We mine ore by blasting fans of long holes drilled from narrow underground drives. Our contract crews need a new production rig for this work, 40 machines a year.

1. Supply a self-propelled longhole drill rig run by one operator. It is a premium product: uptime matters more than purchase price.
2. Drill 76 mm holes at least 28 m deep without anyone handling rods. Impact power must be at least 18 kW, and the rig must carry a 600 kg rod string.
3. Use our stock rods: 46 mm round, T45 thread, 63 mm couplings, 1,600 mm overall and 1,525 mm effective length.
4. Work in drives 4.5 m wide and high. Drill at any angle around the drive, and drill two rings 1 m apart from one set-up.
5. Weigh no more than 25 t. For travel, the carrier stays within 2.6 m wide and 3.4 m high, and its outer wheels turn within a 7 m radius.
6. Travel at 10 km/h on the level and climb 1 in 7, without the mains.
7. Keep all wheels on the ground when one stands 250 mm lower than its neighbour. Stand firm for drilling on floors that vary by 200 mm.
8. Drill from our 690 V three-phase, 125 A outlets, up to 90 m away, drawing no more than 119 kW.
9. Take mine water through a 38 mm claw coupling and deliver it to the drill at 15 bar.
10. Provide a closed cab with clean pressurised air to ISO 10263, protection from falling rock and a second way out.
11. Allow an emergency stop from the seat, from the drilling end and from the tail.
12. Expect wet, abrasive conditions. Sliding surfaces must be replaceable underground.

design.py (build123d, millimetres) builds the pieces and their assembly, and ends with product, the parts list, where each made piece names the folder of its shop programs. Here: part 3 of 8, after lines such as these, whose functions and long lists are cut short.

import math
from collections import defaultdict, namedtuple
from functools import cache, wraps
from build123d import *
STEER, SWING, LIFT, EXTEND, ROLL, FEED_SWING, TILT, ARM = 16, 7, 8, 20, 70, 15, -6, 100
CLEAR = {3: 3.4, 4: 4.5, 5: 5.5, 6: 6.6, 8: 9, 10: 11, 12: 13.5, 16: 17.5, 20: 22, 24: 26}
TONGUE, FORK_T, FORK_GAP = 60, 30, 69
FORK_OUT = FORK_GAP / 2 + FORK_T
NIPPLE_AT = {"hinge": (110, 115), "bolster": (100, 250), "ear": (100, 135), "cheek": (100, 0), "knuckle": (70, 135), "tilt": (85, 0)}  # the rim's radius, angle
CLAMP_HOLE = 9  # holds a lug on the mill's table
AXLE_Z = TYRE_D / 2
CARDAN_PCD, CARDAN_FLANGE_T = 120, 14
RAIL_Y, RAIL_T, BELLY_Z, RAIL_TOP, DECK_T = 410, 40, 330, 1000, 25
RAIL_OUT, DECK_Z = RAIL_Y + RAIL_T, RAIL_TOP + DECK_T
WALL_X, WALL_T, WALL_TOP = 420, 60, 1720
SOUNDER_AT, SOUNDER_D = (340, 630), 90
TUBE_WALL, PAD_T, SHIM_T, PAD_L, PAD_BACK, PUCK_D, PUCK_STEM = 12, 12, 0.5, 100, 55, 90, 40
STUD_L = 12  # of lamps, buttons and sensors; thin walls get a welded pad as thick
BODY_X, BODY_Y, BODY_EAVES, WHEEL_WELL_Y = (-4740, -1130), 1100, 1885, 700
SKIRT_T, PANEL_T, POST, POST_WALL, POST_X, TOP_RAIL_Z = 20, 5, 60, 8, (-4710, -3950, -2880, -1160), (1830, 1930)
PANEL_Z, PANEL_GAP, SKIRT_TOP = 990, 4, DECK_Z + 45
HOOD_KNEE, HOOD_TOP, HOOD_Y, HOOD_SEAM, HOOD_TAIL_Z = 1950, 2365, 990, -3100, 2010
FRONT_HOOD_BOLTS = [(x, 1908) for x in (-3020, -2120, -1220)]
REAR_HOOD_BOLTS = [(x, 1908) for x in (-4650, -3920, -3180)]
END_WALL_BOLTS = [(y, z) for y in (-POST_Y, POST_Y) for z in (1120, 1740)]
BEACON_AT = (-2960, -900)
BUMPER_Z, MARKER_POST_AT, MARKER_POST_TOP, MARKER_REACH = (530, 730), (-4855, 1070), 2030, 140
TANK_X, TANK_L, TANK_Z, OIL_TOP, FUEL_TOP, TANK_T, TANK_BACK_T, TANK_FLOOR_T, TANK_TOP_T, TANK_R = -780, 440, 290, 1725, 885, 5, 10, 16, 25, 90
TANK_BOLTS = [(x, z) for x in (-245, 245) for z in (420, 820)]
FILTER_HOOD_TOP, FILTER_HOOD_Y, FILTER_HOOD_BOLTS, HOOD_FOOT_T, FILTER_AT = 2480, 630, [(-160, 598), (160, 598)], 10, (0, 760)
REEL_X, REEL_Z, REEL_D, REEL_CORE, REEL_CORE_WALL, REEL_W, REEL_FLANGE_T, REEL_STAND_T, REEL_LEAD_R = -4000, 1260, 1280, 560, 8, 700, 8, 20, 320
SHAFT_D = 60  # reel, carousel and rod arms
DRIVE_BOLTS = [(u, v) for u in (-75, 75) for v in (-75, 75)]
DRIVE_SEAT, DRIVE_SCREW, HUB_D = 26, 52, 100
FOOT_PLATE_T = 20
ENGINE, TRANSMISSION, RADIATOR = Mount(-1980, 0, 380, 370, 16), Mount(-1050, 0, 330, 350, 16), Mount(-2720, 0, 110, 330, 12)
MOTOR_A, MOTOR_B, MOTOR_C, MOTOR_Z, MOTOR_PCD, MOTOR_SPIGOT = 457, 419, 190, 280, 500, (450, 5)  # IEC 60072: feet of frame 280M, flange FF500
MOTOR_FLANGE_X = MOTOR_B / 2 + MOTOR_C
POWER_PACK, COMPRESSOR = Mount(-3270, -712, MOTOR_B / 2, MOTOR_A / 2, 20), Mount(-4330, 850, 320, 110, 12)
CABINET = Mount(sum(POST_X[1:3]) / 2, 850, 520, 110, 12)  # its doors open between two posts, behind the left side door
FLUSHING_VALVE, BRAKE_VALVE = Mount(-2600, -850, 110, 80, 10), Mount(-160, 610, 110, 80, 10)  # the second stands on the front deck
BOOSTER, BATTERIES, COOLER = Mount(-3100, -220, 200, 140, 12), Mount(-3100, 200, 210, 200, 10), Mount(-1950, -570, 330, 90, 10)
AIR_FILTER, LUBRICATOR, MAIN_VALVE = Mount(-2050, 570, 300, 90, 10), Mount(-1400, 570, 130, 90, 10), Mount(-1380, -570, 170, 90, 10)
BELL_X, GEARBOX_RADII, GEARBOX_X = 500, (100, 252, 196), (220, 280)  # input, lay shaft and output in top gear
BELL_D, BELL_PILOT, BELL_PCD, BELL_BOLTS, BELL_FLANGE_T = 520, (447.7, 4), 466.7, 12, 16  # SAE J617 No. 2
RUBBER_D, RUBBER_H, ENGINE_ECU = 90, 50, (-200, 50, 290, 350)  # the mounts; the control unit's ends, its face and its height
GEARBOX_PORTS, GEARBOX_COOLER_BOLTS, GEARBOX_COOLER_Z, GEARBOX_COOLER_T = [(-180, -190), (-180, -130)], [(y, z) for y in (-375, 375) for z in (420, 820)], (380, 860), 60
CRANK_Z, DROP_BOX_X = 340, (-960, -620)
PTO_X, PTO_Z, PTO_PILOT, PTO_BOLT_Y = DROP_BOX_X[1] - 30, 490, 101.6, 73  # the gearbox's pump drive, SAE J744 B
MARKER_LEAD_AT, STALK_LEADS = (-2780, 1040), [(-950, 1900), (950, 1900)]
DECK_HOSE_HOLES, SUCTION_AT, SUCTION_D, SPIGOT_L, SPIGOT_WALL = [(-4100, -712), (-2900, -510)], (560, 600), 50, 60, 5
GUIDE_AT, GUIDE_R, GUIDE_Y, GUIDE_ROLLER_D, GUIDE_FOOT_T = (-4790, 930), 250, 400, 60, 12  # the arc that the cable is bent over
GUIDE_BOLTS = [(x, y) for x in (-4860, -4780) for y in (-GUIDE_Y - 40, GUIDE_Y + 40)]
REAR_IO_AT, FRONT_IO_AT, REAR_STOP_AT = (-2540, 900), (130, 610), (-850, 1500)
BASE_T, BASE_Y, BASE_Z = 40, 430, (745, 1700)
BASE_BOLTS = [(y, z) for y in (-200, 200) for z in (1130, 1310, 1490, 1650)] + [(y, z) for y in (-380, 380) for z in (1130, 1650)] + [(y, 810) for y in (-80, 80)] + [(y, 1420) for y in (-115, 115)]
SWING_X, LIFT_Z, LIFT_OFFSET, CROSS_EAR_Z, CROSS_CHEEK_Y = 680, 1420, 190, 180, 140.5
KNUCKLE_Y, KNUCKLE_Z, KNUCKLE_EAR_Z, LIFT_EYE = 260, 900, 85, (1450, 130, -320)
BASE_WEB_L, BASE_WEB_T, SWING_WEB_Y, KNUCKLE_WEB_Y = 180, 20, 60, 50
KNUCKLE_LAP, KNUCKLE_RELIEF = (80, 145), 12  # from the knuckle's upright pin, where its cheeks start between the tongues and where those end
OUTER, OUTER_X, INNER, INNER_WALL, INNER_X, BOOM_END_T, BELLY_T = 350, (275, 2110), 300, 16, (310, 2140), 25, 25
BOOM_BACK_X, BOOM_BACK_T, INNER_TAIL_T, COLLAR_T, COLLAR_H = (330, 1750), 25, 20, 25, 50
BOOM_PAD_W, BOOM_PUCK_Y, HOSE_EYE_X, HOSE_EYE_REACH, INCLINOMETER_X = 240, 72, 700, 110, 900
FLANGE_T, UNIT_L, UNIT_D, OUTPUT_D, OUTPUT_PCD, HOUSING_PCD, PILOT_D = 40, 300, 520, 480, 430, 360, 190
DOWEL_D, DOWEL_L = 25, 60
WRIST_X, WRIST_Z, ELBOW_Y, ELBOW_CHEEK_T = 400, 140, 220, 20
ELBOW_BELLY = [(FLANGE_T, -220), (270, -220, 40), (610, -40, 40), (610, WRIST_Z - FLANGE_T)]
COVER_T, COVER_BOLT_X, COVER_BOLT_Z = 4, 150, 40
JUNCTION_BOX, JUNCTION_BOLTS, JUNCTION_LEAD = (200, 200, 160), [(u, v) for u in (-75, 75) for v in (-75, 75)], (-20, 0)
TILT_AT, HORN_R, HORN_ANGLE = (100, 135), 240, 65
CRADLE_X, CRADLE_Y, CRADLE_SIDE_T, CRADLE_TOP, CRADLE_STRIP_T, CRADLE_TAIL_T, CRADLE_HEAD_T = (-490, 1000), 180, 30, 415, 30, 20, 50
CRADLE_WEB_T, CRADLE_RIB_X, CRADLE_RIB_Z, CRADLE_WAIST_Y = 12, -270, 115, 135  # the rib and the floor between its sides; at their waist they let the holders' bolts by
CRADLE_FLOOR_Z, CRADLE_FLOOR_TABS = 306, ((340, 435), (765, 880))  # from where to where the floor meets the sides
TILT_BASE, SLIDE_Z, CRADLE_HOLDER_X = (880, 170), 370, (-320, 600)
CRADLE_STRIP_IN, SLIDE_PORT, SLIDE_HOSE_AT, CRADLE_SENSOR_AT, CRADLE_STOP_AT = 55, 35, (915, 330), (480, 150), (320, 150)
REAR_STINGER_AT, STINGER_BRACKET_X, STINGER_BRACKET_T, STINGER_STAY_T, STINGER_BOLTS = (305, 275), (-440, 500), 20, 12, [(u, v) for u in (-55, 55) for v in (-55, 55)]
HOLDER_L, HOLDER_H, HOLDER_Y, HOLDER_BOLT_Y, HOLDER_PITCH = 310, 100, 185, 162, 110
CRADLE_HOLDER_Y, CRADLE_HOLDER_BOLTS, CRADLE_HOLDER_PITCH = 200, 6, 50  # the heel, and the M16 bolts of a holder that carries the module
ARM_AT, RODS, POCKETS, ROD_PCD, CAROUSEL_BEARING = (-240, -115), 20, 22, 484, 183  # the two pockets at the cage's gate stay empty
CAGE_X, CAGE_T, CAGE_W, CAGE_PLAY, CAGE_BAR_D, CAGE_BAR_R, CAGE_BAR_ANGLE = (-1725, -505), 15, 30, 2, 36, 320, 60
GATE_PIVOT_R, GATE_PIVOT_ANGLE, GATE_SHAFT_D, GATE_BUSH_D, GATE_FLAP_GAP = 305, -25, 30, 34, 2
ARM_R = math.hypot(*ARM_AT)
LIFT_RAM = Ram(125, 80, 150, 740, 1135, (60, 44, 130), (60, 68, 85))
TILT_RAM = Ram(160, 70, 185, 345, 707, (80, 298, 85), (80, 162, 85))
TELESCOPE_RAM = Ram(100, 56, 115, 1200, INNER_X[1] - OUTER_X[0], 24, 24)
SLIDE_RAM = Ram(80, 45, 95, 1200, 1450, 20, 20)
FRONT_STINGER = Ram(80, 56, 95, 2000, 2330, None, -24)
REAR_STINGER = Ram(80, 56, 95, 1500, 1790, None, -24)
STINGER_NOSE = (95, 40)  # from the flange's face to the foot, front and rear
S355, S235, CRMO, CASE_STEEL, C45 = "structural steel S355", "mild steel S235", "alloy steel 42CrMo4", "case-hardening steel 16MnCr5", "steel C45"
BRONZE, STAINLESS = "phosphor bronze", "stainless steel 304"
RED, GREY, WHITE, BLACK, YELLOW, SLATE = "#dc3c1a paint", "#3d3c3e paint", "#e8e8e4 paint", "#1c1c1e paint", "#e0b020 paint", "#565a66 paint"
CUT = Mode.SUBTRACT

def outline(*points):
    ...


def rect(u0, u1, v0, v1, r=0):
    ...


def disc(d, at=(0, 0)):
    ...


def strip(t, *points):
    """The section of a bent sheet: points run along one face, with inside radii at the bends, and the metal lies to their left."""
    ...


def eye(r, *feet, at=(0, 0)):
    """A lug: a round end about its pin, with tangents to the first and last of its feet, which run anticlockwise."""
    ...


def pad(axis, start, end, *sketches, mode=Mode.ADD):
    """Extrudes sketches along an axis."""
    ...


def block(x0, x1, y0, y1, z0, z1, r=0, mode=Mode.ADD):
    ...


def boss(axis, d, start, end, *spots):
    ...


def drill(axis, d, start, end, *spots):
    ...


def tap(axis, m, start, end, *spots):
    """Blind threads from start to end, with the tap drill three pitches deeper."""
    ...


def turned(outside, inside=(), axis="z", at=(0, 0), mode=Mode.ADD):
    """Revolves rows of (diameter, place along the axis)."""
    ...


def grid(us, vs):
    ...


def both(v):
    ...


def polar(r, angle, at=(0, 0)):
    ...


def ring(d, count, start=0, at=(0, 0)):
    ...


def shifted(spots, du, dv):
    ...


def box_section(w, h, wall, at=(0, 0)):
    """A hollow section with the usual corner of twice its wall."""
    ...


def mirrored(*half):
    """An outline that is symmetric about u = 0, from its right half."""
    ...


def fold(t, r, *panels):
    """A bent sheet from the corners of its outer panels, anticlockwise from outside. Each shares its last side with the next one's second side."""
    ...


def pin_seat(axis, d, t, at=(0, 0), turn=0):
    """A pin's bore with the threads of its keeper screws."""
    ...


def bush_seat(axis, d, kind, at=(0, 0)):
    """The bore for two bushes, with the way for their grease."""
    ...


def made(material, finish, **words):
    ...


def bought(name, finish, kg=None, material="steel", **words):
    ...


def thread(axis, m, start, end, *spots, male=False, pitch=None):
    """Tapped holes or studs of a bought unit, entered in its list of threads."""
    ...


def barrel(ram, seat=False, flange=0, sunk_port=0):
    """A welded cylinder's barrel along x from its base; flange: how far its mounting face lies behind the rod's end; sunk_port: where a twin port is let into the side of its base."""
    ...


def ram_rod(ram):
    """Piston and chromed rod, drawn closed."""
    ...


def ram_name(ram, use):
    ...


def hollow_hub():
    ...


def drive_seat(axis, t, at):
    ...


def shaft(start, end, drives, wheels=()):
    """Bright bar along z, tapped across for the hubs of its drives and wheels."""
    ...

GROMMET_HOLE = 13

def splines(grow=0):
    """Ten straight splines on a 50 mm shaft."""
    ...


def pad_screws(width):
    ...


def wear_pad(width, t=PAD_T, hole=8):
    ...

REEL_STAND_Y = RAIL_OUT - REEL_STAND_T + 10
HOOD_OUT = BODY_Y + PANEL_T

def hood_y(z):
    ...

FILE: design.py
def hood(x0, z0, x1, z1, bolts):
    """Five panels from one side to the other, z0 high at x0 and z1 at x1."""
    half = lambda z: [(HOOD_OUT, BODY_EAVES), (HOOD_OUT, HOOD_KNEE), (hood_y(z), z)]
    back, front = ([(x, -y, h) for y, h in half(z)] + [(x, y, h) for y, h in half(z)[::-1]] for x, z in ((x0, z0), (x1, z1)))
    fold(PANEL_T, 6, *((back[k + 1], back[k], front[k], front[k + 1]) for k in range(5)))
    drill("y", CLEAR[8], -HOOD_OUT, HOOD_OUT, *bolts)


@made(S235, RED)
def make_front_hood():
    with BuildPart() as part:
        hood(HOOD_SEAM + PANEL_GAP / 2, HOOD_TOP, BODY_X[1], HOOD_TOP, FRONT_HOOD_BOLTS)
        pad("z", HOOD_TOP - PANEL_T, HOOD_TOP, *(rect(x, x + 40, y - 220, y + 220, 19) for x in range(-2900, -2400, 90) for y in both(260)), mode=CUT)  # cooling air
        drill("z", GROMMET_HOLE, HOOD_TOP - PANEL_T, HOOD_TOP, BEACON_AT)
    return part.part


@made(S235, RED)
def make_rear_hood():
    with BuildPart() as part:
        hood(BODY_X[0] + PANEL_GAP / 2, HOOD_TAIL_Z, HOOD_SEAM - PANEL_GAP / 2, HOOD_TOP, REAR_HOOD_BOLTS)
        for side in (-1, 1):  # vents
            wall = Plane((0, side * HOOD_OUT, HOOD_KNEE), (side, 0, 0), (0, side * (HOOD_KNEE - HOOD_TOP), HOOD_Y - HOOD_OUT))
            extrude([wall * rect(*sorted((side * -3750, side * -3250)), v, v + 22, 10) for v in (45, 85, 125)], PANEL_T, dir=wall.z_dir, mode=CUT)
    return part.part


def end_wall(top, opening, tail=False):
    with BuildPart() as part:
        pad("x", 0, PANEL_T, mirrored((HOOD_OUT, DECK_Z + 4), (HOOD_OUT, HOOD_KNEE, 11), (hood_y(top), top, 11)))
        pad("x", 0, PANEL_T, opening, mode=CUT)
        drill("x", CLEAR[8], 0, PANEL_T, *END_WALL_BOLTS)
        if tail:
            drill("x", GROMMET_HOLE, 0, PANEL_T, REAR_STOP_AT, *STALK_LEADS)
    return part.part


@made(S235, GREY)
def make_engine_wall():
    return end_wall(HOOD_TOP, rect(-430, 430, RAIL_TOP - 100, 1720, 60))


@made(S235, GREY)
def make_tail_wall():
    return end_wall(HOOD_TAIL_Z, rect(-380, 380, 1120, 1400, 60), tail=True)


@made(S235, WHITE)
def make_marker_post():
    with BuildPart() as part:
        pad("z", BUMPER_Z[1], MARKER_POST_TOP, disc(POST) - disc(POST - 2 * POST_WALL))
    return part.part


@made(S235, WHITE)
def make_post_cap():
    with BuildPart() as part:
        block(-MARKER_REACH - 30, 36, -36, 36, 0, STUD_L, 30)
        drill("z", 12, 0, STUD_L, (-MARKER_REACH, 0))
    return part.part


@bought("marker lamp 24 V 3 W on a 400 mm stalk, M12 stud", "#c9c4bc plastic", 0.7, "PC")
def make_stalk_lamp():
    with BuildPart() as part:
        turned([(36, 0), (36, 20), (22, 30), (22, 320), (56, 330), (56, 390), (36, 400)])
        thread("z", 12, 0, -STUD_L, male=True)
    return part.part


@bought("flashing beacon 24 V 20 W, M12 stud", "#f0542a plastic", 0.9, "PC")
def make_beacon():
    with BuildPart() as part:
        turned([(130, 0), (130, 45), (112, 50), (104, 170), (70, 200)])
        thread("z", 12, 0, -STUD_L, male=True)
    return part.part


@bought("horn and reversing alarm 24 V 0.7 A, 112 dB, IP67, M12 stud", BLACK, 0.5, "PA6")
def make_sounder():
    with BuildPart() as part:
        turned([(SOUNDER_D, 0), (SOUNDER_D, 50), (40, 56), (40, 66), (SOUNDER_D, 72), (SOUNDER_D, 78), (50, 90)])
        thread("z", 12, 0, -STUD_L, male=True)
    return part.part


@bought("side marker lamp 24 V 2 W, M12 stud", "#f4e6d0 plastic", 0.2, "PC")
def make_side_marker():
    with BuildPart() as part:
        block(-70, 70, -40, 40, 0, 18, 16)
        thread("z", 12, 0, -STUD_L, male=True)
    return part.part


# ---------------------------------------------------------------- Tanks, drawn for the left side about their own middle

TANK_Y, TANK_OUT = RAIL_OUT + TANK_BACK_T, BODY_Y + 10


def wrap(t, half, y0, y1, r):
    """A sheet that runs out from y0, round two corners and back."""
    return strip(t, (half, y0), (half, y1, r), (-half, y1, r), (-half, y0))


def tank_shell(top, outlet=0):
    with BuildPart() as part:
        pad("z", TANK_Z + TANK_FLOOR_T, top, wrap(TANK_T, TANK_L / 2, TANK_Y, TANK_OUT, TANK_R))
        if outlet:
            drill("x", outlet, -TANK_L, TANK_L, SUCTION_AT)
    return part.part


def tank_back(top):
    with BuildPart() as part:
        pad("y", RAIL_OUT, TANK_Y, rect(-TANK_L / 2 - 50, TANK_L / 2 + 50, TANK_Z, top + TANK_TOP_T, 20))
        drill("y", CLEAR[16], RAIL_OUT, TANK_Y, *TANK_BOLTS)
    return part.part


def tank_outline():
    return mirrored((TANK_L / 2, TANK_Y), (TANK_L / 2, TANK_OUT, TANK_R + TANK_T))


FILTER_BOLTS = ring(190, 4, 45)


@made(S235, RED)
def make_oil_tank_shell():
    return tank_shell(OIL_TOP, SUCTION_D)


@made(S235, RED)
def make_oil_tank_back():
    return tank_back(OIL_TOP)


@made(S235, RED)
def make_fuel_tank_shell():
    return tank_shell(FUEL_TOP)


@made(S235, RED)
def make_fuel_tank_back():
    return tank_back(FUEL_TOP)


@made(S235, RED)
def make_tank_floor():
    with BuildPart() as part:
        pad("z", 0, TANK_FLOOR_T, tank_outline())
        drill("z", 16, 0, TANK_FLOOR_T, FILTER_AT)  # drain
    return part.part


@made(S235, RED)
def make_tank_top():
    """Its threads are blind, so that nothing leaks past them."""
    with BuildPart() as part:
        pad("z", 0, TANK_TOP_T, tank_outline())
        drill("z", 130, 0, TANK_TOP_T, FILTER_AT)
        tap("z", 10, TANK_TOP_T, TANK_TOP_T - 13, *shifted(FILTER_BOLTS, *FILTER_AT), *FILTER_HOOD_BOLTS)
    return part.part


@made(S235, RED)
def make_suction_spigot():
    with BuildPart() as part:
        pad("x", 0, SPIGOT_L, disc(SUCTION_D + 2 * SPIGOT_WALL) - disc(SUCTION_D))
    return part.part


def tank_fitting(below, above):
    with BuildPart() as part:
        turned([(124, -below), (124, 0), (220, 0), (220, 15), (150, 15), (150, above - 15), (120, above)])
        drill("z", CLEAR[10], 0, 15, *FILTER_BOLTS)
    return part.part


@bought("tank-top return filter 10 micron, 400 l/min, with breather and flange O-ring", BLACK, 14, "aluminium")
def make_return_filter():
    return tank_fitting(420, 260)


@bought("fuel filler with strainer, suction pipe and flange O-ring", BLACK, 2.5, "aluminium")
def make_fuel_filler():
    return tank_fitting(150, 70)


@made(S235, SLATE)
def make_filter_hood():
    with BuildPart() as part:
        pad("z", OIL_TOP + TANK_TOP_T, FILTER_HOOD_TOP, wrap(4, TANK_L / 2 - 25, FILTER_HOOD_Y, TANK_OUT - 45, TANK_R - 20))
    return part.part


@made(S235, SLATE)
def make_filter_hood_foot():
    with BuildPart() as part:
        block(*both(TANK_L / 2 - 15), FILTER_HOOD_Y - 60, FILTER_HOOD_Y, 0, HOOD_FOOT_T)
        drill("z", CLEAR[10], 0, HOOD_FOOT_T, *FILTER_HOOD_BOLTS)
    return part.part


@made(S235, RED)
def make_filter_hood_lid():
    with BuildPart() as part:
        pad("y", TANK_Y + 30, TANK_OUT - 40, strip(4, (-TANK_L / 2 + 10, -40), (-TANK_L / 2 + 10, 0, 6), (TANK_L / 2 - 10, 0, 6), (TANK_L / 2 - 10, -40)))
    return part.part


# ---------------------------------------------------------------- Cable reel, along z


@made(S355, RED)
def make_reel_stand():
    """Takes the drive or the slip ring on its outer face."""
    with BuildPart() as part:
        pad("y", 0, REEL_STAND_T, mirrored((230, DECK_Z - REEL_Z), (115, 115, 40)))
        drive_seat("y", REEL_STAND_T, (0, 0))
    return part.part


@made(S235, RED)
def make_reel_flange():
    with BuildPart() as part:
        boss("z", REEL_D, 0, REEL_FLANGE_T)
        drill("z", SHAFT_D + 0.4, 0, REEL_FLANGE_T)
        drill("z", 200, 0, REEL_FLANGE_T, *ring(940, 8))
        drill("z", 70, 0, REEL_FLANGE_T, (REEL_LEAD_R, 0))  # the cable's inner end
    return part.part


@made(S235, RED)
def make_reel_core():
    with BuildPart() as part:
        pad("z", -REEL_W / 2, REEL_W / 2, disc(REEL_CORE) - disc(REEL_CORE - 2 * REEL_CORE_WALL))
    return part.part


REEL_SHAFT_END = REEL_STAND_Y + REEL_STAND_T - DRIVE_SEAT


@made(S355, "steel")
def make_reel_shaft():
    return shaft(-REEL_SHAFT_END, REEL_SHAFT_END, both(REEL_SHAFT_END + DRIVE_SEAT - DRIVE_SCREW))


@bought("trailing cable 3 x 70 + 3 x 16 + pilot 2.5 mm2, 1 kV, 45 mm, 110 m", "#d8b020 rubber", 460, "rubber")
def make_trailing_cable():
    turns = 15
    step = REEL_W / turns
    with BuildPart() as part:
        rows = [(1080 - 30 * (k % 3 == 0), step * (k // 3) + (0, 14, step - 14)[k % 3] - REEL_W / 2) for k in range(3 * turns + 1)]
        turned(rows, [(REEL_CORE, -REEL_W / 2), (REEL_CORE, REEL_W / 2)])
    return part.part


@bought(f"roller guide for 45 mm trailing cable: quadrant R{GUIDE_R} with top and side rollers", "zinc steel", 48)
def make_cable_guide():
    """Keeps the cable off the edges of the tail wall's opening. Its rollers are drawn fixed"""
    (x, z), foot, r = GUIDE_AT, BUMPER_Z[1], GUIDE_R - GUIDE_ROLLER_D / 2
    top = z + r + 200
    with BuildPart() as part:
        for y in (-GUIDE_Y - 8, GUIDE_Y):
            pad("y", y, y + 8, outline((x + 35, foot), (x + 35, top + 40, 20), (x - 50, top + 40, 40), (x - GUIDE_R - 10, z + 110, 80), (x - GUIDE_R - 10, z - 40, 40), (x - 95, foot)))
            block(x - 95, x + 35, *sorted((math.copysign(GUIDE_Y, y), math.copysign(GUIDE_Y + 65, y))), foot, foot + GUIDE_FOOT_T)
        boss("y", GUIDE_ROLLER_D, -GUIDE_Y, GUIDE_Y, (x, top), *(polar(r, a, GUIDE_AT) for a in (90, 120, 150, 180)))
        boss("z", 50, z + r, top, *grid([x], both(GUIDE_Y - 80)))
        drill("z", CLEAR[12], foot, foot + GUIDE_FOOT_T, *GUIDE_BOLTS)
    return part.part


@bought("mine cable plug 200 A 1 kV, with earth and pilot contacts, on an M12 parking stud", YELLOW, 5, "aluminium")
def make_cable_plug():
    with BuildPart() as part:
        turned([(110, 0), (110, 60), (96, 65), (96, 190), (60, 260)])
        thread("z", 12, 0, -STUD_L, male=True)
    return part.part


SLIP_RING = "slip ring unit 4 x 200 A and a pilot ring, 1 kV, with shaft bearing, hollow rotor 60"


@bought(SLIP_RING, SLATE, 16, "aluminium")
def make_slip_ring_case():
    with BuildPart() as part:
        block(-95, 95, -95, 95, -20, 0, 18)
        turned([(150, -120), (170, -110), (170, -20)])
        drill("z", 80.1, -70, 0)
        drill("z", CLEAR[12], -20, 0, *DRIVE_BOLTS)
    return part.part


@bought(SLIP_RING, "steel", 5)
def make_slip_ring_rotor():
    return hollow_hub()


# ---------------------------------------------------------------- Power units, each on its feet at z = 0


def feet(mount):
    for x in both(mount.dx):
        block(x - 2 * mount.m, x + 2 * mount.m, -mount.dy - 1.5 * mount.m, mount.dy + 1.5 * mount.m, 0, FOOT_PLATE_T, 8)
    block(-mount.dx, mount.dx, -mount.dy / 2, mount.dy / 2, 0, FOOT_PLATE_T)
    drill("z", CLEAR[mount.m], 0, FOOT_PLATE_T, *grid(both(mount.dx), both(mount.dy)))

def bearers(mount, *places):
    """Ribbed arms that lie on the rubber mounts."""
    top = RUBBER_H + FOOT_PLATE_T
    for x in places:
        block(x - RUBBER_D / 2, x + RUBBER_D / 2, *both(mount.dy + RUBBER_D / 2), RUBBER_H, top, 20)
        pad("x", x - 10, x + 10, mirrored((mount.dy - 40, top), (165, top + 60)))
        drill("z", CLEAR[mount.m], RUBBER_H, top, *grid([x], both(mount.dy)))


@bought(f"engine mount {RUBBER_D} x {RUBBER_H}, bonded rubber with a fail-safe core, 4 kN/mm, M16", BLACK, 1.4, "rubber")
def make_engine_mount():
    """Stiff enough that the gearbox's flanges move less than a millimetre under full torque."""
    with BuildPart() as part:
        turned([(RUBBER_D, 0), (RUBBER_D, 8), (RUBBER_D - 12, RUBBER_H / 2), (RUBBER_D, RUBBER_H - 8), (RUBBER_D, RUBBER_H)])
        thread("z", ENGINE.m, 0, -20, male=True)
        thread("z", ENGINE.m, RUBBER_H, RUBBER_H - 25)
    return part.part


def bell_bolts(z=CRANK_Z):
    return ring(BELL_PCD, BELL_BOLTS, 180 / BELL_BOLTS, (0, z))


DIESEL = "diesel engine, turbocharged inline four, 4.3 l, 110 kW at 2200 rpm, Stage IIIA, SAE 2 housing, flywheel with flexible coupling, 24 V CAN control unit, alternator, starter motor and catalyser"


@bought(DIESEL, SLATE, 410, "cast iron")
def make_engine():
    with BuildPart() as part:
        bearers(ENGINE, *both(ENGINE.dx))
        pad("x", -430, 400, mirrored((150, 20), (170, 170), (250, 230, 20), (250, 430, 20), (160, 520, 30), (160, 800), (130, 810), (120, 900, 25)))
        turned([(440, 380), (BELL_D, 420), (BELL_D, BELL_X)], axis="x", at=(0, CRANK_Z))  # flywheel housing
        boss("x", 150, -430, -220, (-225, 600))  # alternator
        boss("x", 110, 130, 380, (-255, 300))  # starter
        boss("x", 80, -330, 330, (190, 700))  # exhaust manifold
        boss("x", 190, -60, 120, (215, 830))  # turbocharger
        turned([(90, -440), (240, -390), (240, -80), (90, -40)], axis="x", at=(200, 930))  # catalyser
        block(*ENGINE_ECU[:2], 240, ENGINE_ECU[2], ENGINE_ECU[3] - 70, ENGINE_ECU[3] + 70, 8)  # control unit: throttle, start and fuel valve
        drill("x", 90.1, -430, BELL_X, (0, CRANK_Z))
        drill("x", 410, 429.9, BELL_X, (0, CRANK_Z))
        drill("x", BELL_PILOT[0], BELL_X - BELL_PILOT[1] - 2, BELL_X, (0, CRANK_Z))
        thread("x", 10, BELL_X, BELL_X - 24, *bell_bolts())
    return part.part


@bought(DIESEL, "steel", 70)
def make_crankshaft():
    """With fan and flywheel, along x."""
    with BuildPart() as part:
        turned([(110, -530), (110, -470), (200, -470), (200, -430.1), (90, -430.1), (90, 430), (400, 430), (400, BELL_X - 8)], axis="x")
        pad("x", -550, -520, *(Rot(0, 0, a) * rect(-280, 280, -45, 45, 30) for a in (0, 60, 120)))
        pad("x", BELL_X - 55, BELL_X, splines(0.05), mode=CUT)
    return part.part


GEARBOX = "powershift gearbox with torque converter, SAE 2 bell, charge pump, 24 V CAN shift control, pump drive and drop box, 6.0, 3.4 and 1.96:1"
GEARBOX_Z = (CRANK_Z, CRANK_Z - GEARBOX_RADII[0] - GEARBOX_RADII[1], AXLE_Z - DECK_Z)
GEARBOX_START = ENGINE.x + BELL_X - TRANSMISSION.x
DROP_BOX = [x - TRANSMISSION.x for x in DROP_BOX_X]


@bought(GEARBOX, GREY, 340, "cast iron")
def make_transmission():
    (x0, x1), (_, lay, out) = DROP_BOX, GEARBOX_Z
    pilot, nose, flange = BELL_PILOT[0] - 0.05, GEARBOX_START - BELL_PILOT[1], GEARBOX_START + BELL_FLANGE_T
    with BuildPart() as part:
        bearers(TRANSMISSION, TRANSMISSION.dx)
        turned([(pilot - 2, nose), (pilot, nose + 1), (pilot, GEARBOX_START), (BELL_D, GEARBOX_START), (BELL_D, flange), (430, flange), (430, -330), (400, -230)], axis="x", at=(0, CRANK_Z))
        drill("x", CLEAR[10], GEARBOX_START, flange, *bell_bolts())
        pad("x", -240, x1 - 30, rect(-280, 280, 20, 600, 90))
        block(-100, 250, -130, 130, 600, 660, 15)  # shift valves and their control unit
        boss("z", 40, 590, 640, *GEARBOX_PORTS)  # the converter's oil, to the cooler and back
        drill("x", PTO_PILOT + 0.05, PTO_X - TRANSMISSION.x - 12, x1, (0, PTO_Z))
        thread("x", 12, PTO_X - TRANSMISSION.x, PTO_X - TRANSMISSION.x - 24, *grid(both(PTO_BOLT_Y), [PTO_Z]))
        pad("x", x0 + 30.1, x1 - 30.1, mirrored((220, out - 220, 200), (220, out + 100, 200), (280, lay - 150, 200), (280, 60)))
        for r, z, span in zip(GEARBOX_RADII, GEARBOX_Z, ((nose, 330), (170, 330), DROP_BOX)):
            drill("x", 2 * r + 8, GEARBOX_X[0] - 0.1, GEARBOX_X[1] + 0.1, (0, z))
            drill("x", 60.1, *span, (0, z))
    return part.part


def gearbox_shaft(r, start, end):
    """The wheels are drawn as their pitch circles."""
    boss("x", 60, start, end)
    boss("x", 2 * r - 0.1, *GEARBOX_X)


@bought(GEARBOX, "steel", 30)
def make_input_shaft():
    with BuildPart() as part:
        gearbox_shaft(GEARBOX_RADII[0], GEARBOX_START, 329)
        pad("x", GEARBOX_START - 50, GEARBOX_START, splines())
    return part.part


@bought(GEARBOX, "steel", 40)
def make_lay_shaft():
    with BuildPart() as part:
        gearbox_shaft(GEARBOX_RADII[1], 171, 329)
    return part.part


@bought(GEARBOX, "steel", 35)
def make_output_shaft():
    with BuildPart() as part:
        gearbox_shaft(GEARBOX_RADII[2], *DROP_BOX)
        for x, inward in zip(DROP_BOX, (1, -1)):
            boss("x", 150, x, x + inward * 30)
            thread("x", 12, x, x + inward * 25, *ring(CARDAN_PCD, 4, 45))
    return part.part


@bought("load-sensing piston pump 45 cm3, 250 bar, SAE B two-bolt flange", BLACK, 21, "cast iron")
def make_engine_pump():
    """Steers, lifts the brakes, and works reel, jacks and boom while the rig runs on diesel. Its flange's face is z = 0, and its shaft is left out"""
    with BuildPart() as part:
        pad("z", 0, 16, mirrored((35, -62, 30), (PTO_BOLT_Y + 26, 0, 16), (35, 62, 30)))
        turned([(PTO_PILOT - 2, -10), (PTO_PILOT, -9), (PTO_PILOT, 16), (112, 16), (112, 200), (96, 215)])
        block(-40, 40, 0, 95, 90, 190, 8)  # regulator
        drill("z", CLEAR[12], 0, 16, *grid(both(PTO_BOLT_Y), [0]))
    return part.part


@bought("radiator with charge air cooler, 90 kW", BLACK, 75, "aluminium")
def make_radiator():
    with BuildPart() as part:
        feet(RADIATOR)
        pad("x", -80, 80, rect(-400, 400, 20, 980, 30))
        pad("x", -80, -70, *(rect(-350, 350, z, z + 40) for z in range(110, 880, 70)), mode=CUT)
        boss("z", 70, 980, 1020)
        thread("x", 10, -80, -55, *GEARBOX_COOLER_BOLTS)
    return part.part


@bought("air-blast oil cooler for the gearbox, 35 kW at 60 K, 60 l/min, with cold bypass", BLACK, 18, "aluminium")
def make_gearbox_cooler():
    """Lies on the radiator, in the draught of the engine's fan; that face is x = 0."""
    (low, high), t = GEARBOX_COOLER_Z, GEARBOX_COOLER_T
    with BuildPart() as part:
        pad("x", -t, 0, rect(-350, 350, low, high, 15))
        pad("x", -6, 0, rect(-395, 395, low + 15, high - 15, 10))
        pad("x", -t, 8 - t, *(rect(-320, 320, z, z + 30) for z in range(low + 50, high - 60, 50)), mode=CUT)
        boss("z", 40, high, high + 30, *((-t / 2, y) for _, y in GEARBOX_PORTS))
        drill("x", CLEAR[10], -6, 0, *GEARBOX_COOLER_BOLTS)
    return part.part


PACK_MOTOR = "induction motor IEC 280M B35, 90 kW, 4 poles, 690 V in delta (690/1200 V), 93 A"
PUMPS = "tandem variable piston pump 110 + 60 cm3, 250 bar, with check valves, on a bell housing with coupling"
MOTOR_SHAFT_D, MOTOR_SHAFT_L, MOTOR_KEY = 75, 140, (20, 42)  # key: its width, and its top from the axis


@bought(PACK_MOTOR, "#2f4f7a paint", 490, "cast iron")
def make_pack_motor():
    with BuildPart() as part:
        feet(POWER_PACK)
        block(-240, 240, -170, 170, 0, 90)
        pad("x", -330, 260, outline(*(polar(250 + 25 * (k % 4 < 2), 3.75 * k, (0, MOTOR_Z)) for k in range(96))))  # ribbed stator
        turned([(520, 260), (520, 420), (440, 470)], axis="x", at=(0, MOTOR_Z))
        face, (spigot, high) = -MOTOR_FLANGE_X, MOTOR_SPIGOT
        turned([(spigot - 1, face - high), (spigot, face - high + 0.5), (spigot, face), (550, face), (550, face + 25), (420, face + 25), (420, -330)], axis="x", at=(0, MOTOR_Z))
        block(-250, 20, -140, 140, MOTOR_Z + 200, MOTOR_Z + 400, 20)  # terminal box
        drill("x", MOTOR_SHAFT_D + 0.1, face - high, 380.1, (0, MOTOR_Z))
        drill("x", 292, -280.1, 220.1, (0, MOTOR_Z))
        thread("x", 16, face, face + 25, *ring(MOTOR_PCD, 8, 22.5, (0, MOTOR_Z)))
    return part.part


@bought(PACK_MOTOR, "steel", 190)
def make_pack_rotor():
    """Along z from the motor's flange."""
    with BuildPart() as part:
        boss("z", MOTOR_SHAFT_D, -MOTOR_FLANGE_X - 380, MOTOR_SHAFT_L)
        boss("z", 290, -MOTOR_FLANGE_X - 220, 280 - MOTOR_FLANGE_X)
        block(0, MOTOR_KEY[1], *both(MOTOR_KEY[0] / 2), 10, MOTOR_SHAFT_L - 10)
    return part.part


PUMP_CORE = [(140, 8), (140, 190), (45, 190), (45, 290), (160, 290), (160, 450), (45, 450), (45, 580), (130, 580), (130, 720), (45, 720), (45, 780)]


@bought(PUMPS, "steel", 45)
def make_pump_shaft():
    """The coupling and the two cylinder blocks."""
    with BuildPart() as part:
        turned(PUMP_CORE)
        drill("z", MOTOR_SHAFT_D, 0, MOTOR_SHAFT_L + 2)
        block(0, MOTOR_KEY[1] + 0.4, *both(MOTOR_KEY[0] / 2 + 0.01), 0, MOTOR_SHAFT_L + 2, mode=CUT)
    return part.part


@bought(PUMPS, BLACK, 120, "cast iron")
def make_pumps():
    """Along z from the motor's flange."""
    with BuildPart() as part:
        turned([(550, 0), (550, 20), (400, 20), (260, 200), (230, 200), (230, 520), (190, 520), (190, 800), (150, 820)])
        block(-70, 70, -150, 0, 260, 460, 12)  # regulators
        block(-60, 60, -130, 0, 570, 740, 12)
        for (d, a), (_, b) in zip(PUMP_CORE[::2], PUMP_CORE[1::2]):
            drill("z", d + 0.1, a - 4, b + 0.1)
        drill("z", MOTOR_SPIGOT[0] + 0.05, 0, MOTOR_SPIGOT[1] + 1)
        drill("z", CLEAR[16], 0, 20, *ring(MOTOR_PCD, 8, 22.5))
    return part.part


@bought("switch cabinet IP66: 160 A breaker, earth-leakage and pilot monitor, star-delta starter 90 kW with overload relay, contactors, safety relay, 27 V 80 A supply with fuse rail", "#c8c8c4 paint", 310)
def make_cabinet():
    with BuildPart() as part:
        feet(CABINET)
        block(-490, 490, -140, 130, 20, 800, 10)
        pad("y", 130, 138, rect(-470, -5, 50, 770, 10), rect(5, 470, 50, 770, 10))
    return part.part


@bought("screw compressor 1 m3/min, 7 bar, 7.5 kW, with receiver", SLATE, 190)
def make_compressor():
    with BuildPart() as part:
        feet(COMPRESSOR)
        turned([(180, -290), (300, -240), (300, 240), (180, 290)], axis="x", at=(0, 165))
        boss("x", 260, -280, 40, (0, 440))
        block(40, 270, -110, 110, 300, 560, 30)
    return part.part


@bought("water booster pump 100 l/min, 15 bar, 4 kW", "#2f4f7a paint", 75)
def make_booster():
    with BuildPart() as part:
        feet(BOOSTER)
        turned([(200, 20), (200, 110), (140, 120), (140, 480), (200, 490), (200, 520), (230, 530), (230, 830), (190, 860)])
        boss("x", 60, -150, 150, (0, 65))
    return part.part


@bought("two batteries 12 V 100 Ah in a tray, with terminal covers, isolator and 200 A fuse", BLACK, 66, "PP")
def make_batteries():
    with BuildPart() as part:
        feet(BATTERIES)
        for y in (-180, 5):
            block(-176, 176, y, y + 175, 20, 210, 8)
            boss("z", 18, 210, 230, *grid(both(140), [y + 40]))
    return part.part


def tube_unit(mount, d, *ports):
    with BuildPart() as part:
        feet(mount)
        end = mount.dx - 30
        turned([(d - 50, -end), (d, 25 - end), (d, end - 25), (d - 50, end)], axis="x", at=(0, d / 2 + 15))
        boss("z", 50, d / 2, d + 50, *((sign * x, 0) for x in ports for sign in (-1, 1)))
    return part.part


@bought("oil-to-water tube cooler 45 kW", "#a8763a paint", 42, "brass")
def make_oil_cooler():
    return tube_unit(COOLER, 170, 210, 100)


@bought("dry air filter with cyclone, 10 m3/min", BLACK, 9, "PP")
def make_air_filter():
    return tube_unit(AIR_FILTER, 230, 180)


@bought("shank lubricator 500 g/h with 10 l tank, 24 V", SLATE, 22)
def make_lubricator():
    with BuildPart() as part:
        feet(LUBRICATOR)
        turned([(190, 20), (190, 380), (60, 410), (60, 440)])
    return part.part


@bought("brake valve block: priority, charging and pedal valves, parking solenoid 24 V 0.8 A, 4 l accumulator, hand pump for towing", BLACK, 34)
def make_brake_valve():
    """Steering and brakes come first; the rest of the engine pump's oil goes on to the valve banks through a check valve."""
    with BuildPart() as part:
        feet(BRAKE_VALVE)
        block(-85, 85, -65, 65, FOOT_PLATE_T, 130, 6)
        turned([(40, 130), (40, 145), (120, 175), (120, 400), (50, 440), (24, 460)], at=(20, 15))
        boss("z", 24, 130, 150, *grid([-65], both(40)))  # ports
        boss("x", 22, -100, -85, *grid((-40, -10, 20), [37]))
    return part.part


@bought("solenoid valves for flushing water DN25 and air DN15, 24 V 0.4 A each, 20 bar, with pressure switches, on one plate", "brass", 9, "brass")
def make_flushing_valve():
    with BuildPart() as part:
        feet(FLUSHING_VALVE)
        for y in both(35):
            block(-85, 85, y - 28, y + 28, FOOT_PLATE_T, 100, 6)
            boss("z", 36, 100, 150, *grid(both(62), [y]))  # ports
            boss("z", 44, 100, 175, (0, y))  # coil
    return part.part


def section_ports(count):
    return grid([50 * k - 25 * (count - 1) for k in range(count)], both(28))


def end_ports(count):
    return grid(both(25 * count + 20), (-30, 0, 30))


def valve_sections(count):
    """Two rows of so many, back to back, between two end blocks for pressure and return. A section's two ports are drawn as one"""
    block(-25 * count, 25 * count, -55, 55, 20, 150, 4)
    block(-25 * count - 40, 25 * count + 40, -45, 45, 20, 150, 4)
    boss("y", 40, -105, 105, *((x, 95) for x, _ in section_ports(count)[::2]))  # spool actuators
    boss("z", 26, 150, 175, *section_ports(count), *end_ports(count))


@bought("proportional valve bank, 12 sections with relief and reducing valves, CAN spool actuators 24 V 0.3 A, 250 bar", BLACK, 48, "cast iron")
def make_valve_bank():
    with BuildPart() as part:
        feet(MAIN_VALVE)
        valve_sections(6)
    return part.part


# ---------------------------------------------------------------- Boom root

BASE_FACE = WALL_X + WALL_T + BASE_T - SWING_X  # the base plate's face, from the swing axis
CHEEK_START = 100


@made(S355, RED)
def make_boom_base():
    with BuildPart() as part:
        pad("x", 0, BASE_T, rect(-BASE_Y, BASE_Y, *BASE_Z, 50))
        drill("x", CLEAR[24], 0, BASE_T, *BASE_BOLTS)
    return part.part


def base_lug(d, r, half):
    with BuildPart() as part:
        pad("z", 0, FORK_T, eye(r, (BASE_FACE, half), (BASE_FACE, -half)))
        pin_seat("z", d, FORK_T)
    return part.part


@made(S355, RED)
def make_swing_lug():
    return base_lug(80, 100, 150)


@made(S355, RED)
def make_knuckle_lug():
    return base_lug(60, 72, 74)


def base_web(ear_z):
    with BuildPart() as part:
        pad("y", *both(BASE_WEB_T / 2), rect(BASE_FACE, BASE_FACE + BASE_WEB_L, *both(ear_z - FORK_OUT)))
    return part.part


@made(S355, RED)
def make_swing_web():
    """Two box in the inner swing lugs."""
    return base_web(CROSS_EAR_Z)


@made(S355, RED)
def make_knuckle_web():
    """Two box in the inner lugs of a knuckle."""
    return base_web(KNUCKLE_EAR_Z)


@made(S355, RED)
def make_cross_ear():
    y = CROSS_CHEEK_Y + TONGUE / 2
    with BuildPart() as part:
        pad("z", 0, TONGUE, eye(100, (CHEEK_START - 15, -y, 30), (LIFT_OFFSET + 50, -y, 10), (LIFT_OFFSET + 50, y, 10), (CHEEK_START - 15, y, 30)))
        bush_seat("z", 80, "ear")
        drill("z", CLAMP_HOLE, 0, TONGUE, *grid([150], both(60)))
    return part.part


@made(S355, RED)
def make_cross_cheek():
    z, back = CROSS_EAR_Z - TONGUE / 2, CHEEK_START - LIFT_OFFSET
    with BuildPart() as part:
        pad("y", 0, TONGUE, eye(100, (35, z), (back, z), (back, -z), (35, -z)))
        bush_seat("y", 80, "cheek")
        drill("y", CLAMP_HOLE, 0, TONGUE, *grid([-30], both(100)))
    return part.part


@made(S355, RED)
def make_knuckle_tongue():
    with BuildPart() as part:
        pad("z", 0, TONGUE, eye(70, (KNUCKLE_LAP[1], -74), (KNUCKLE_LAP[1], 74)))
        bush_seat("z", 60, "knuckle")
        drill("z", CLAMP_HOLE, 0, TONGUE, *grid([128], both(18)))
    return part.part


@made(S355, RED)
def make_knuckle_cheek():
    """Joins the knuckle's two tongues, and reaches in between them."""
    (back, shoulder), inner, outer = (x - LIFT_OFFSET for x in KNUCKLE_LAP), KNUCKLE_EAR_Z - TONGUE / 2, KNUCKLE_EAR_Z + TONGUE / 2
    upper = [(shoulder + 45, outer, 20), (shoulder, outer), (shoulder, inner), (back, inner)]
    with BuildPart() as part:
        pad("y", 0, FORK_T, eye(70, *upper, *((x, -z, *r) for x, z, *r in upper[::-1])))
        drill("y", KNUCKLE_RELIEF, 0, FORK_T, *grid([shoulder], both(inner)))  # relieved for the tongues' corners
        pin_seat("y", 60, FORK_T)
    return part.part


@made(S355, RED)
def make_knuckle_back():
    """Shuts the knuckle between its cheeks and its tongues."""
    with BuildPart() as part:
        pad("x", 0, FORK_T, rect(*both(FORK_GAP / 2), *both(KNUCKLE_EAR_Z - TONGUE / 2)))
    return part.part


@bought(ram_name(LIFT_RAM, "boom, spherical eye, CAN stroke sensor"), RED)
def make_lift_barrel():
    return barrel(LIFT_RAM, seat=True)


@bought(ram_name(LIFT_RAM, "boom, spherical eye, CAN stroke sensor"), "chrome")
def make_lift_rod():
    return ram_rod(LIFT_RAM)


@bought(ram_name(LIFT_RAM, "boom, spherical eye, CAN stroke sensor"), "steel")
def make_eye_ball():
    with BuildPart() as part:
        Sphere(45)
        block(-50, 50, -29, 29, -50, 50, mode=Mode.INTERSECT)
        boss("y", 68, -FORK_GAP / 2 + 0.1, FORK_GAP / 2 - 0.1)
        drill("y", 60, -FORK_GAP, FORK_GAP)
    return part.part


# ---------------------------------------------------------------- Telescopic boom, from the lift pin

BOOM_PAD_X, BOOM_PUCK_X = OUTER_X[1] - PAD_BACK, INNER_X[0] + 50
OUTPUT_BOLTS, HOUSING_BOLTS = ring(OUTPUT_PCD, 12), ring(HOUSING_PCD, 8, 22.5)
OUTPUT_DOWELS, HOUSING_DOWELS = [polar(OUTPUT_PCD / 2, a) for a in both(105)], ring(HOUSING_PCD, 2)


@made(S355, RED)
def make_outer_tube():
    with BuildPart() as part:
        pad("x", *OUTER_X, box_section(OUTER, OUTER, TUBE_WALL))
        for axis in "yz":
            drill(axis, CLEAR[8], -OUTER, OUTER, *grid([BOOM_PAD_X], pad_screws(BOOM_PAD_W)))
    return part.part


@made(S355, RED)
def make_boom_back():
    """Backs the top wall where the inner tube's tail bears on it."""
    with BuildPart() as part:
        block(*BOOM_BACK_X, *both(OUTER / 2 - 2 * TUBE_WALL), 0, BOOM_BACK_T, 40)
        drill("z", 12, 0, BOOM_BACK_T, (INCLINOMETER_X, 0))
    return part.part


@made(S355, RED)
def make_inner_tail():
    """Keeps the inner tube square under its pucks; the cylinder and its hose pass through."""
    with BuildPart() as part:
        pad("x", 0, INNER_TAIL_T, rect(*both(INNER / 2 - 6), *both(INNER / 2 - 6), 26))
        pad("x", 0, INNER_TAIL_T, eye(TELESCOPE_RAM.tube / 2 + 5, (-24, -120, 15), (24, -120, 15)), mode=CUT)
    return part.part


@made(S355, RED)
def make_inner_tube():
    with BuildPart() as part:
        pad("x", *INNER_X, box_section(INNER, INNER, INNER_WALL))
        for axis in "yz":
            drill(axis, PUCK_STEM, -INNER, INNER, *grid([BOOM_PUCK_X], both(BOOM_PUCK_Y)))
    return part.part


@made(S355, RED)
def make_root_plate():
    with BuildPart() as part:
        pad("y", 0, FORK_T, eye(108, (OUTER_X[0], -135, 100), (520, -110, 40), (520, 110, 40), (OUTER_X[0], 135, 100)))
        pin_seat("y", 80, FORK_T)
    return part.part


@made(S355, RED)
def make_boom_end():
    half = OUTER / 2 - 3
    with BuildPart() as part:
        pad("x", 0, BOOM_END_T, rect(-half, half, -half, half, 24))
        drill("x", CLEAR[24], 0, BOOM_END_T)
        drill("x", 50, 0, BOOM_END_T, (0, -100))  # hoses
    return part.part


@made(S355, RED)
def make_boom_collar():
    with BuildPart() as part:
        pad("x", 0, COLLAR_T, rect(*both(OUTER / 2 + COLLAR_H), *both(OUTER / 2 + COLLAR_H), 70) - rect(*both(OUTER / 2 + 0.1), *both(OUTER / 2 + 0.1), 2 * TUBE_WALL))
    return part.part


@made(S355, RED)
def make_belly_plate():
    with BuildPart() as part:
        block(LIFT_EYE[0] - 200, LIFT_EYE[0] + 240, -215, 215, 0, BELLY_T, 40)
    return part.part


@made(S355, RED)
def make_boom_lug():
    top = -OUTER / 2 - BELLY_T - LIFT_EYE[2]
    with BuildPart() as part:
        pad("y", 0, FORK_T, eye(75, (200, top), (-130, top)))
        pin_seat("y", 60, FORK_T)
    return part.part


@made(S355, RED)
def make_hose_eye():
    """Stands out from a wall along -y and carries the lead of the boom's inclinometer."""
    with BuildPart() as part:
        pad("x", 0, 12, eye(75, (HOSE_EYE_REACH, -70), (HOSE_EYE_REACH, 70)))
        drill("x", 110, 0, 12)
    return part.part


@made(BRONZE, "bronze")
def make_boom_pad():
    return wear_pad(BOOM_PAD_W)


@made(STAINLESS, "stainless steel")
def make_boom_shim():
    return wear_pad(BOOM_PAD_W, SHIM_T, CLEAR[8])


@made(S355, RED)
def make_tip_flange():
    with BuildPart() as part:
        boss("x", OUTPUT_D, 0, FLANGE_T)
        drill("x", CLEAR[20], 0, FLANGE_T, *OUTPUT_BOLTS)
        drill("x", DOWEL_D, 0, FLANGE_T, *OUTPUT_DOWELS)
        drill("x", CLEAR[24], 0, FLANGE_T)
    return part.part


@bought(ram_name(TELESCOPE_RAM, "telescope, CAN stroke sensor"), RED)
def make_telescope_barrel():
    return barrel(TELESCOPE_RAM)


@bought(ram_name(TELESCOPE_RAM, "telescope, CAN stroke sensor"), "chrome")
def make_telescope_rod():
    return ram_rod(TELESCOPE_RAM)


# ---------------------------------------------------------------- Wrist

ROTARY_UNIT = "slewing unit: hydraulic motor 160 cm3, spring brake, planetary gearbox 170:1, moment bearing, CAN encoder, 70 kNm at 200 bar"


@bought(ROTARY_UNIT, RED, 165)
def make_rotary_housing():
    """Its mounting face is z = 0, with the motor above and the output below."""
    with BuildPart() as part:
        turned([(300, -230), (300, -100), (UNIT_D - 40, -100), (UNIT_D, -60), (UNIT_D, 0), (PILOT_D, 0), (PILOT_D, 60), (130, 70), (130, 160)])
        block(-45, 45, -45, 45, 160, 200, 8)  # port block
        drill("z", DOWEL_D + 0.03, -DOWEL_L / 2 - 2, 0, *HOUSING_DOWELS)
        thread("z", 24, 0, -45, *HOUSING_BOLTS)
    return part.part


@bought(ROTARY_UNIT, RED, 125)
def make_rotary_output():
    with BuildPart() as part:
        turned([(OUTPUT_D, -UNIT_L), (OUTPUT_D, 40 - UNIT_L), (385, 40 - UNIT_L), (385, -170), (400, -165), (400, -100.1)])
        drill("z", 300.1, -230.1, -100)
        drill("z", 70, -UNIT_L, 25 - UNIT_L)
        drill("z", DOWEL_D + 0.03, -UNIT_L, DOWEL_L / 2 + 2 - UNIT_L, *OUTPUT_DOWELS)
        thread("z", 20, -UNIT_L, 40 - UNIT_L, *OUTPUT_BOLTS)
    return part.part


@bought(f"hardened dowel pin {DOWEL_D} m6 x {DOWEL_L}", "steel")
def make_dowel():
    """Two in each flange of the wrist locate it and carry its torque."""
    d, end = DOWEL_D + 0.02, DOWEL_L / 2
    with BuildPart() as part:
        turned([(d - 2, -end), (d, 2 - end), (d, end - 2), (d - 2, end)])
    return part.part


def unit_seat(axis, at=(0, 0)):
    drill(axis, PILOT_D + 3, 0, FLANGE_T, at)
    drill(axis, CLEAR[24], 0, FLANGE_T, *shifted(HOUSING_BOLTS, *at))
    drill(axis, DOWEL_D, 0, FLANGE_T, *shifted(HOUSING_DOWELS, *at))


@made(S355, RED)
def make_elbow_back():
    with BuildPart() as part:
        pad("x", 0, FLANGE_T, rect(*both(ELBOW_Y + 15), *both(ELBOW_Y + 15), 50))
        unit_seat("x")
    return part.part


@made(S355, RED)
def make_elbow_top():
    with BuildPart() as part:
        pad("z", 0, FLANGE_T, outline((FLANGE_T, -ELBOW_Y), (WRIST_X + 235, -ELBOW_Y, 25), (WRIST_X + 235, ELBOW_Y, 25), (FLANGE_T, ELBOW_Y)))
        unit_seat("z", (WRIST_X, 0))
    return part.part


@made(S355, RED)
def make_elbow_cheek():
    with BuildPart() as part:
        pad("y", 0, ELBOW_CHEEK_T, outline(*ELBOW_BELLY, (FLANGE_T, WRIST_Z - FLANGE_T)))
        drill("y", 110, 0, ELBOW_CHEEK_T, (200, -70))  # hoses
        tap("z", 8, ELBOW_BELLY[0][1], ELBOW_BELLY[0][1] + 20, (COVER_BOLT_X, ELBOW_CHEEK_T / 2))
        tap("x", 8, ELBOW_BELLY[-1][0], ELBOW_BELLY[-1][0] - 20, (ELBOW_CHEEK_T / 2, COVER_BOLT_Z))
    return part.part


COVER_BOLT_Y = both(ELBOW_Y - ELBOW_CHEEK_T / 2)
JUNCTION_SEAT = Plane(((ELBOW_BELLY[1][0] + ELBOW_BELLY[2][0]) / 2, 0, (ELBOW_BELLY[1][1] + ELBOW_BELLY[2][1]) / 2), (ELBOW_BELLY[2][0] - ELBOW_BELLY[1][0], 0, ELBOW_BELLY[2][1] - ELBOW_BELLY[1][1]),
                      (ELBOW_BELLY[2][1] - ELBOW_BELLY[1][1], 0, ELBOW_BELLY[1][0] - ELBOW_BELLY[2][0])).location * Pos(0, 0, COVER_T)  # on the cover's slope, facing out


@made(S235, RED)
def make_elbow_cover():
    (x0, z0), *bends, (x1, z1) = ELBOW_BELLY
    with BuildPart() as part:
        pad("y", -ELBOW_Y - 4, ELBOW_Y + 4, strip(COVER_T, (x1, z1 - 12), *bends[::-1], (x0 + 15, z0)))
        drill("z", CLEAR[8], z0 - COVER_T, z0, *grid([COVER_BOLT_X], COVER_BOLT_Y))
        drill("x", CLEAR[8], x1, x1 + COVER_T, *grid(COVER_BOLT_Y, [COVER_BOLT_Z]))
        extrude([JUNCTION_SEAT * hole for hole in (disc(50, JUNCTION_LEAD), *(disc(CLEAR[8], at) for at in JUNCTION_BOLTS))], -COVER_T, mode=CUT)
    return part.part


@bought("CAN junction box 200 x 200 x 160, steel, IP67, with three M12 sockets in its back", RED, 4)
def make_junction_box():
    (l, w, h), lid = JUNCTION_BOX, 20
    with BuildPart() as part:
        block(*both(l / 2 - 3), *both(w / 2 - 3), 0, h - lid, 10)
        block(*both(l / 2), *both(w / 2), h - lid, h, 13)
        boss("z", 12, h, h + 4, *JUNCTION_BOLTS)  # the lid's screws
        thread("z", 8, 0, 16, *JUNCTION_BOLTS)
    return part.part


BRACKET_BOLTS = [spot for k, spot in enumerate(OUTPUT_BOLTS) if k not in (1, 11)]
HORN_AT = polar(HORN_R, HORN_ANGLE, TILT_AT)


@made(S355, RED)
def make_bracket_disc():
    with BuildPart() as part:
        boss("z", OUTPUT_D, 0, FLANGE_T)
        drill("z", CLEAR[20], 0, FLANGE_T, *BRACKET_BOLTS)
        drill("z", DOWEL_D, 0, FLANGE_T, *OUTPUT_DOWELS)
    return part.part


@made(S355, RED)
def make_bracket_cheek():
    """Carries the tilt pin, and on its horn the tilt cylinder."""
    with BuildPart() as part:
        front = TILT_AT[0] + NIPPLE_AT["tilt"][0]
        pad("y", 0, TONGUE, eye(80, (0, 230, 150), (-140, FLANGE_T + 40, 30), (-140, FLANGE_T), (front, FLANGE_T), (front, 180, 100), at=HORN_AT))
        bush_seat("y", 80, "tilt", TILT_AT)
        pin_seat("y", 80, TONGUE, HORN_AT)
    return part.part


@bought(ram_name(TILT_RAM, "feed tilt, CAN stroke sensor"), RED)
def make_tilt_barrel():
    return barrel(TILT_RAM)


@bought(ram_name(TILT_RAM, "feed tilt, CAN stroke sensor"), "chrome")
def make_tilt_rod():
    return ram_rod(TILT_RAM)


# ---------------------------------------------------------------- Cradle, from the tilt pin

CRADLE_EAVES = CRADLE_TOP - CRADLE_STRIP_T


def holder_bolts(centres, count=3, pitch=HOLDER_PITCH):
    return [(x + (k - (count - 1) / 2) * pitch, HOLDER_BOLT_Y) for x in centres for k in range(count)]


def cradle_bolts(centres=CRADLE_HOLDER_X):
    return holder_bolts(centres, CRADLE_HOLDER_BOLTS, CRADLE_HOLDER_PITCH)


@made(S355, RED)
def make_cradle_side():
    x0, x1 = CRADLE_X
    with BuildPart() as part:
        pad("y", 0, CRADLE_SIDE_T, outline((x0, 185, 20), (-180, 75, 100), (x1, 75, 30), (x1, CRADLE_EAVES), (x0, CRADLE_EAVES)))
        drill("y", 140, 0, CRADLE_SIDE_T, TILT_BASE, polar(HORN_R, HORN_ANGLE + TILT))  # for the pins of the tilt cylinder
        drill("y", 50, 0, CRADLE_SIDE_T, SLIDE_HOSE_AT)
    return part.part


@made(S355, RED)
def make_cradle_strip():
    """A flat girder from the side plate to the slide cylinder: it carries the module when that is rolled on its side."""
    with BuildPart() as part:
        block(*CRADLE_X, CRADLE_STRIP_IN, CRADLE_HOLDER_Y, *both(CRADLE_STRIP_T / 2))
        drill("z", CLEAR[16], *both(CRADLE_STRIP_T / 2), *cradle_bolts())
    return part.part


def slide_notch():
    r = SLIDE_RAM.tube / 2 + 0.5
    return eye(r, (r, CRADLE_TOP), (-r, CRADLE_TOP), at=(0, SLIDE_Z))


@made(S355, RED)
def make_cradle_tail():
    """The slide cylinder lies in its notch."""
    with BuildPart() as part:
        pad("x", 0, CRADLE_TAIL_T, rect(*both(CRADLE_Y), 215, CRADLE_EAVES))
        pad("x", 0, CRADLE_TAIL_T, slide_notch(), mode=CUT)
    return part.part


@made(S355, RED)
def make_cradle_rib():
    """Braces the sides behind the tilt lugs; its upper corners clear the rear holders' bolts."""
    with BuildPart() as part:
        pad("x", *both(CRADLE_WEB_T / 2), mirrored((CRADLE_Y, CRADLE_RIB_Z), (CRADLE_Y, CRADLE_EAVES - (CRADLE_Y - CRADLE_WAIST_Y)), (CRADLE_WAIST_Y, CRADLE_EAVES)))
        pad("x", *both(CRADLE_WEB_T / 2), slide_notch(), mode=CUT)
    return part.part


@made(S355, RED)
def make_cradle_floor():
    """Ties the sides to each other and to the head, between the two cylinders."""
    ((x0, x1), (x2, x3)), waist = CRADLE_FLOOR_TABS, CRADLE_WAIST_Y
    left = [(x0, CRADLE_Y), (x1, CRADLE_Y), (x1 + 20, waist, 20), (x2 - 20, waist, 20), (x2, CRADLE_Y), (x3, CRADLE_Y), (x3 + 20, waist, 20), (CRADLE_X[1] - CRADLE_HEAD_T, waist)]
    with BuildPart() as part:
        pad("z", 0, CRADLE_WEB_T, outline(*left, *((x, -y, *r) for x, y, *r in left[::-1])))
    return part.part


@made(S355, RED)
def make_cradle_head():
    with BuildPart() as part:
        pad("x", 0, CRADLE_HEAD_T, mirrored((CRADLE_Y, 290), (CRADLE_Y, CRADLE_EAVES), (CRADLE_STRIP_IN - 6, CRADLE_EAVES, 5), (CRADLE_STRIP_IN - 6, CRADLE_TOP + 6, 20)))
        drill("x", CLEAR[20], 0, CRADLE_HEAD_T, (0, SLIDE_Z))
    return part.part


@made(S355, RED)
def make_tilt_lug():
    with BuildPart() as part:
        pad("y", 0, FORK_T, eye(80, (115, 75, 20), (75, 150, 20), (-75, 150, 20), (-115, 75, 20)))
        pin_seat("y", 80, FORK_T)
    return part.part


@made(S355, RED)
def make_cylinder_boss():
    with BuildPart() as part:
        pad("y", 0, FORK_T, rect(-100, 100, -90, 100, 25))
        pin_seat("y", 80, FORK_T)
    return part.part


@made(S355, RED)
def make_stinger_bracket():
    """About the stinger's axis."""
    wall = CRADLE_Y + CRADLE_SIDE_T - REAR_STINGER_AT[0]
    with BuildPart() as part:
        pad("x", 0, STINGER_BRACKET_T, outline((wall, -80), (80, -80, 25), (80, 80, 25), (wall, 80)))
        drill("x", REAR_STINGER.tube + 1, 0, STINGER_BRACKET_T)
        drill("x", 12, 0, STINGER_BRACKET_T, *STINGER_BOLTS)
    return part.part


@made(S355, RED)
def make_stinger_stay():
    """Leads the stinger's thrust from its bracket into the cradle."""
    (x0, x1), wall = STINGER_BRACKET_X, CRADLE_Y + CRADLE_SIDE_T
    with BuildPart() as part:
        pad("z", 0, STINGER_STAY_T, outline((x0 + STINGER_BRACKET_T, wall), (x1, wall), (x1, wall + 40), (x0 + STINGER_BRACKET_T, wall + 150)))
    return part.part


@bought(ram_name(SLIDE_RAM, "module slide, CAN stroke sensor"), RED)
def make_slide_barrel():
    return barrel(SLIDE_RAM, sunk_port=SLIDE_PORT)


@bought(ram_name(SLIDE_RAM, "module slide, CAN stroke sensor"), "chrome")
def make_slide_rod():
    return ram_rod(SLIDE_RAM)


@bought(ram_name(REAR_STINGER, "rear stinger"), RED)
def make_rear_stinger_barrel():
    return barrel(REAR_STINGER, flange=STINGER_NOSE[1])


@bought(ram_name(REAR_STINGER, "rear stinger"), "chrome")
def make_rear_stinger_rod():
    return ram_rod(REAR_STINGER)


@bought(ram_name(FRONT_STINGER, "front stinger"), RED)
def make_front_stinger_barrel():
    return barrel(FRONT_STINGER, flange=STINGER_NOSE[0])


@bought(ram_name(FRONT_STINGER, "front stinger"), "chrome")
def make_front_stinger_rod():
    return ram_rod(FRONT_STINGER)

@made(CRMO, RED)
def make_stinger_foot():
    with BuildPart() as part:
        turned([(70, 0), (128, 22), (128, 42), (70, 52), (30, 72)])
        tap("z", 24, 0, 32)
    return part.part


# ---------------------------------------------------------------- Feed

CAROUSEL_AT = polar(ARM_R + ROD_PCD / 2, CAROUSEL_BEARING, ARM_AT)
CAGE_BARS = [polar(CAGE_BAR_R, CAROUSEL_BEARING - 180 + a, CAROUSEL_AT) for a in (CAGE_BAR_ANGLE, -CAGE_BAR_ANGLE)]
GATE_PIVOT, GATE_AT = polar(GATE_PIVOT_R, GATE_PIVOT_ANGLE), polar(GATE_PIVOT_R, CAROUSEL_BEARING - 180 + GATE_PIVOT_ANGLE, CAROUSEL_AT)  # on a cage ring, and on the feed
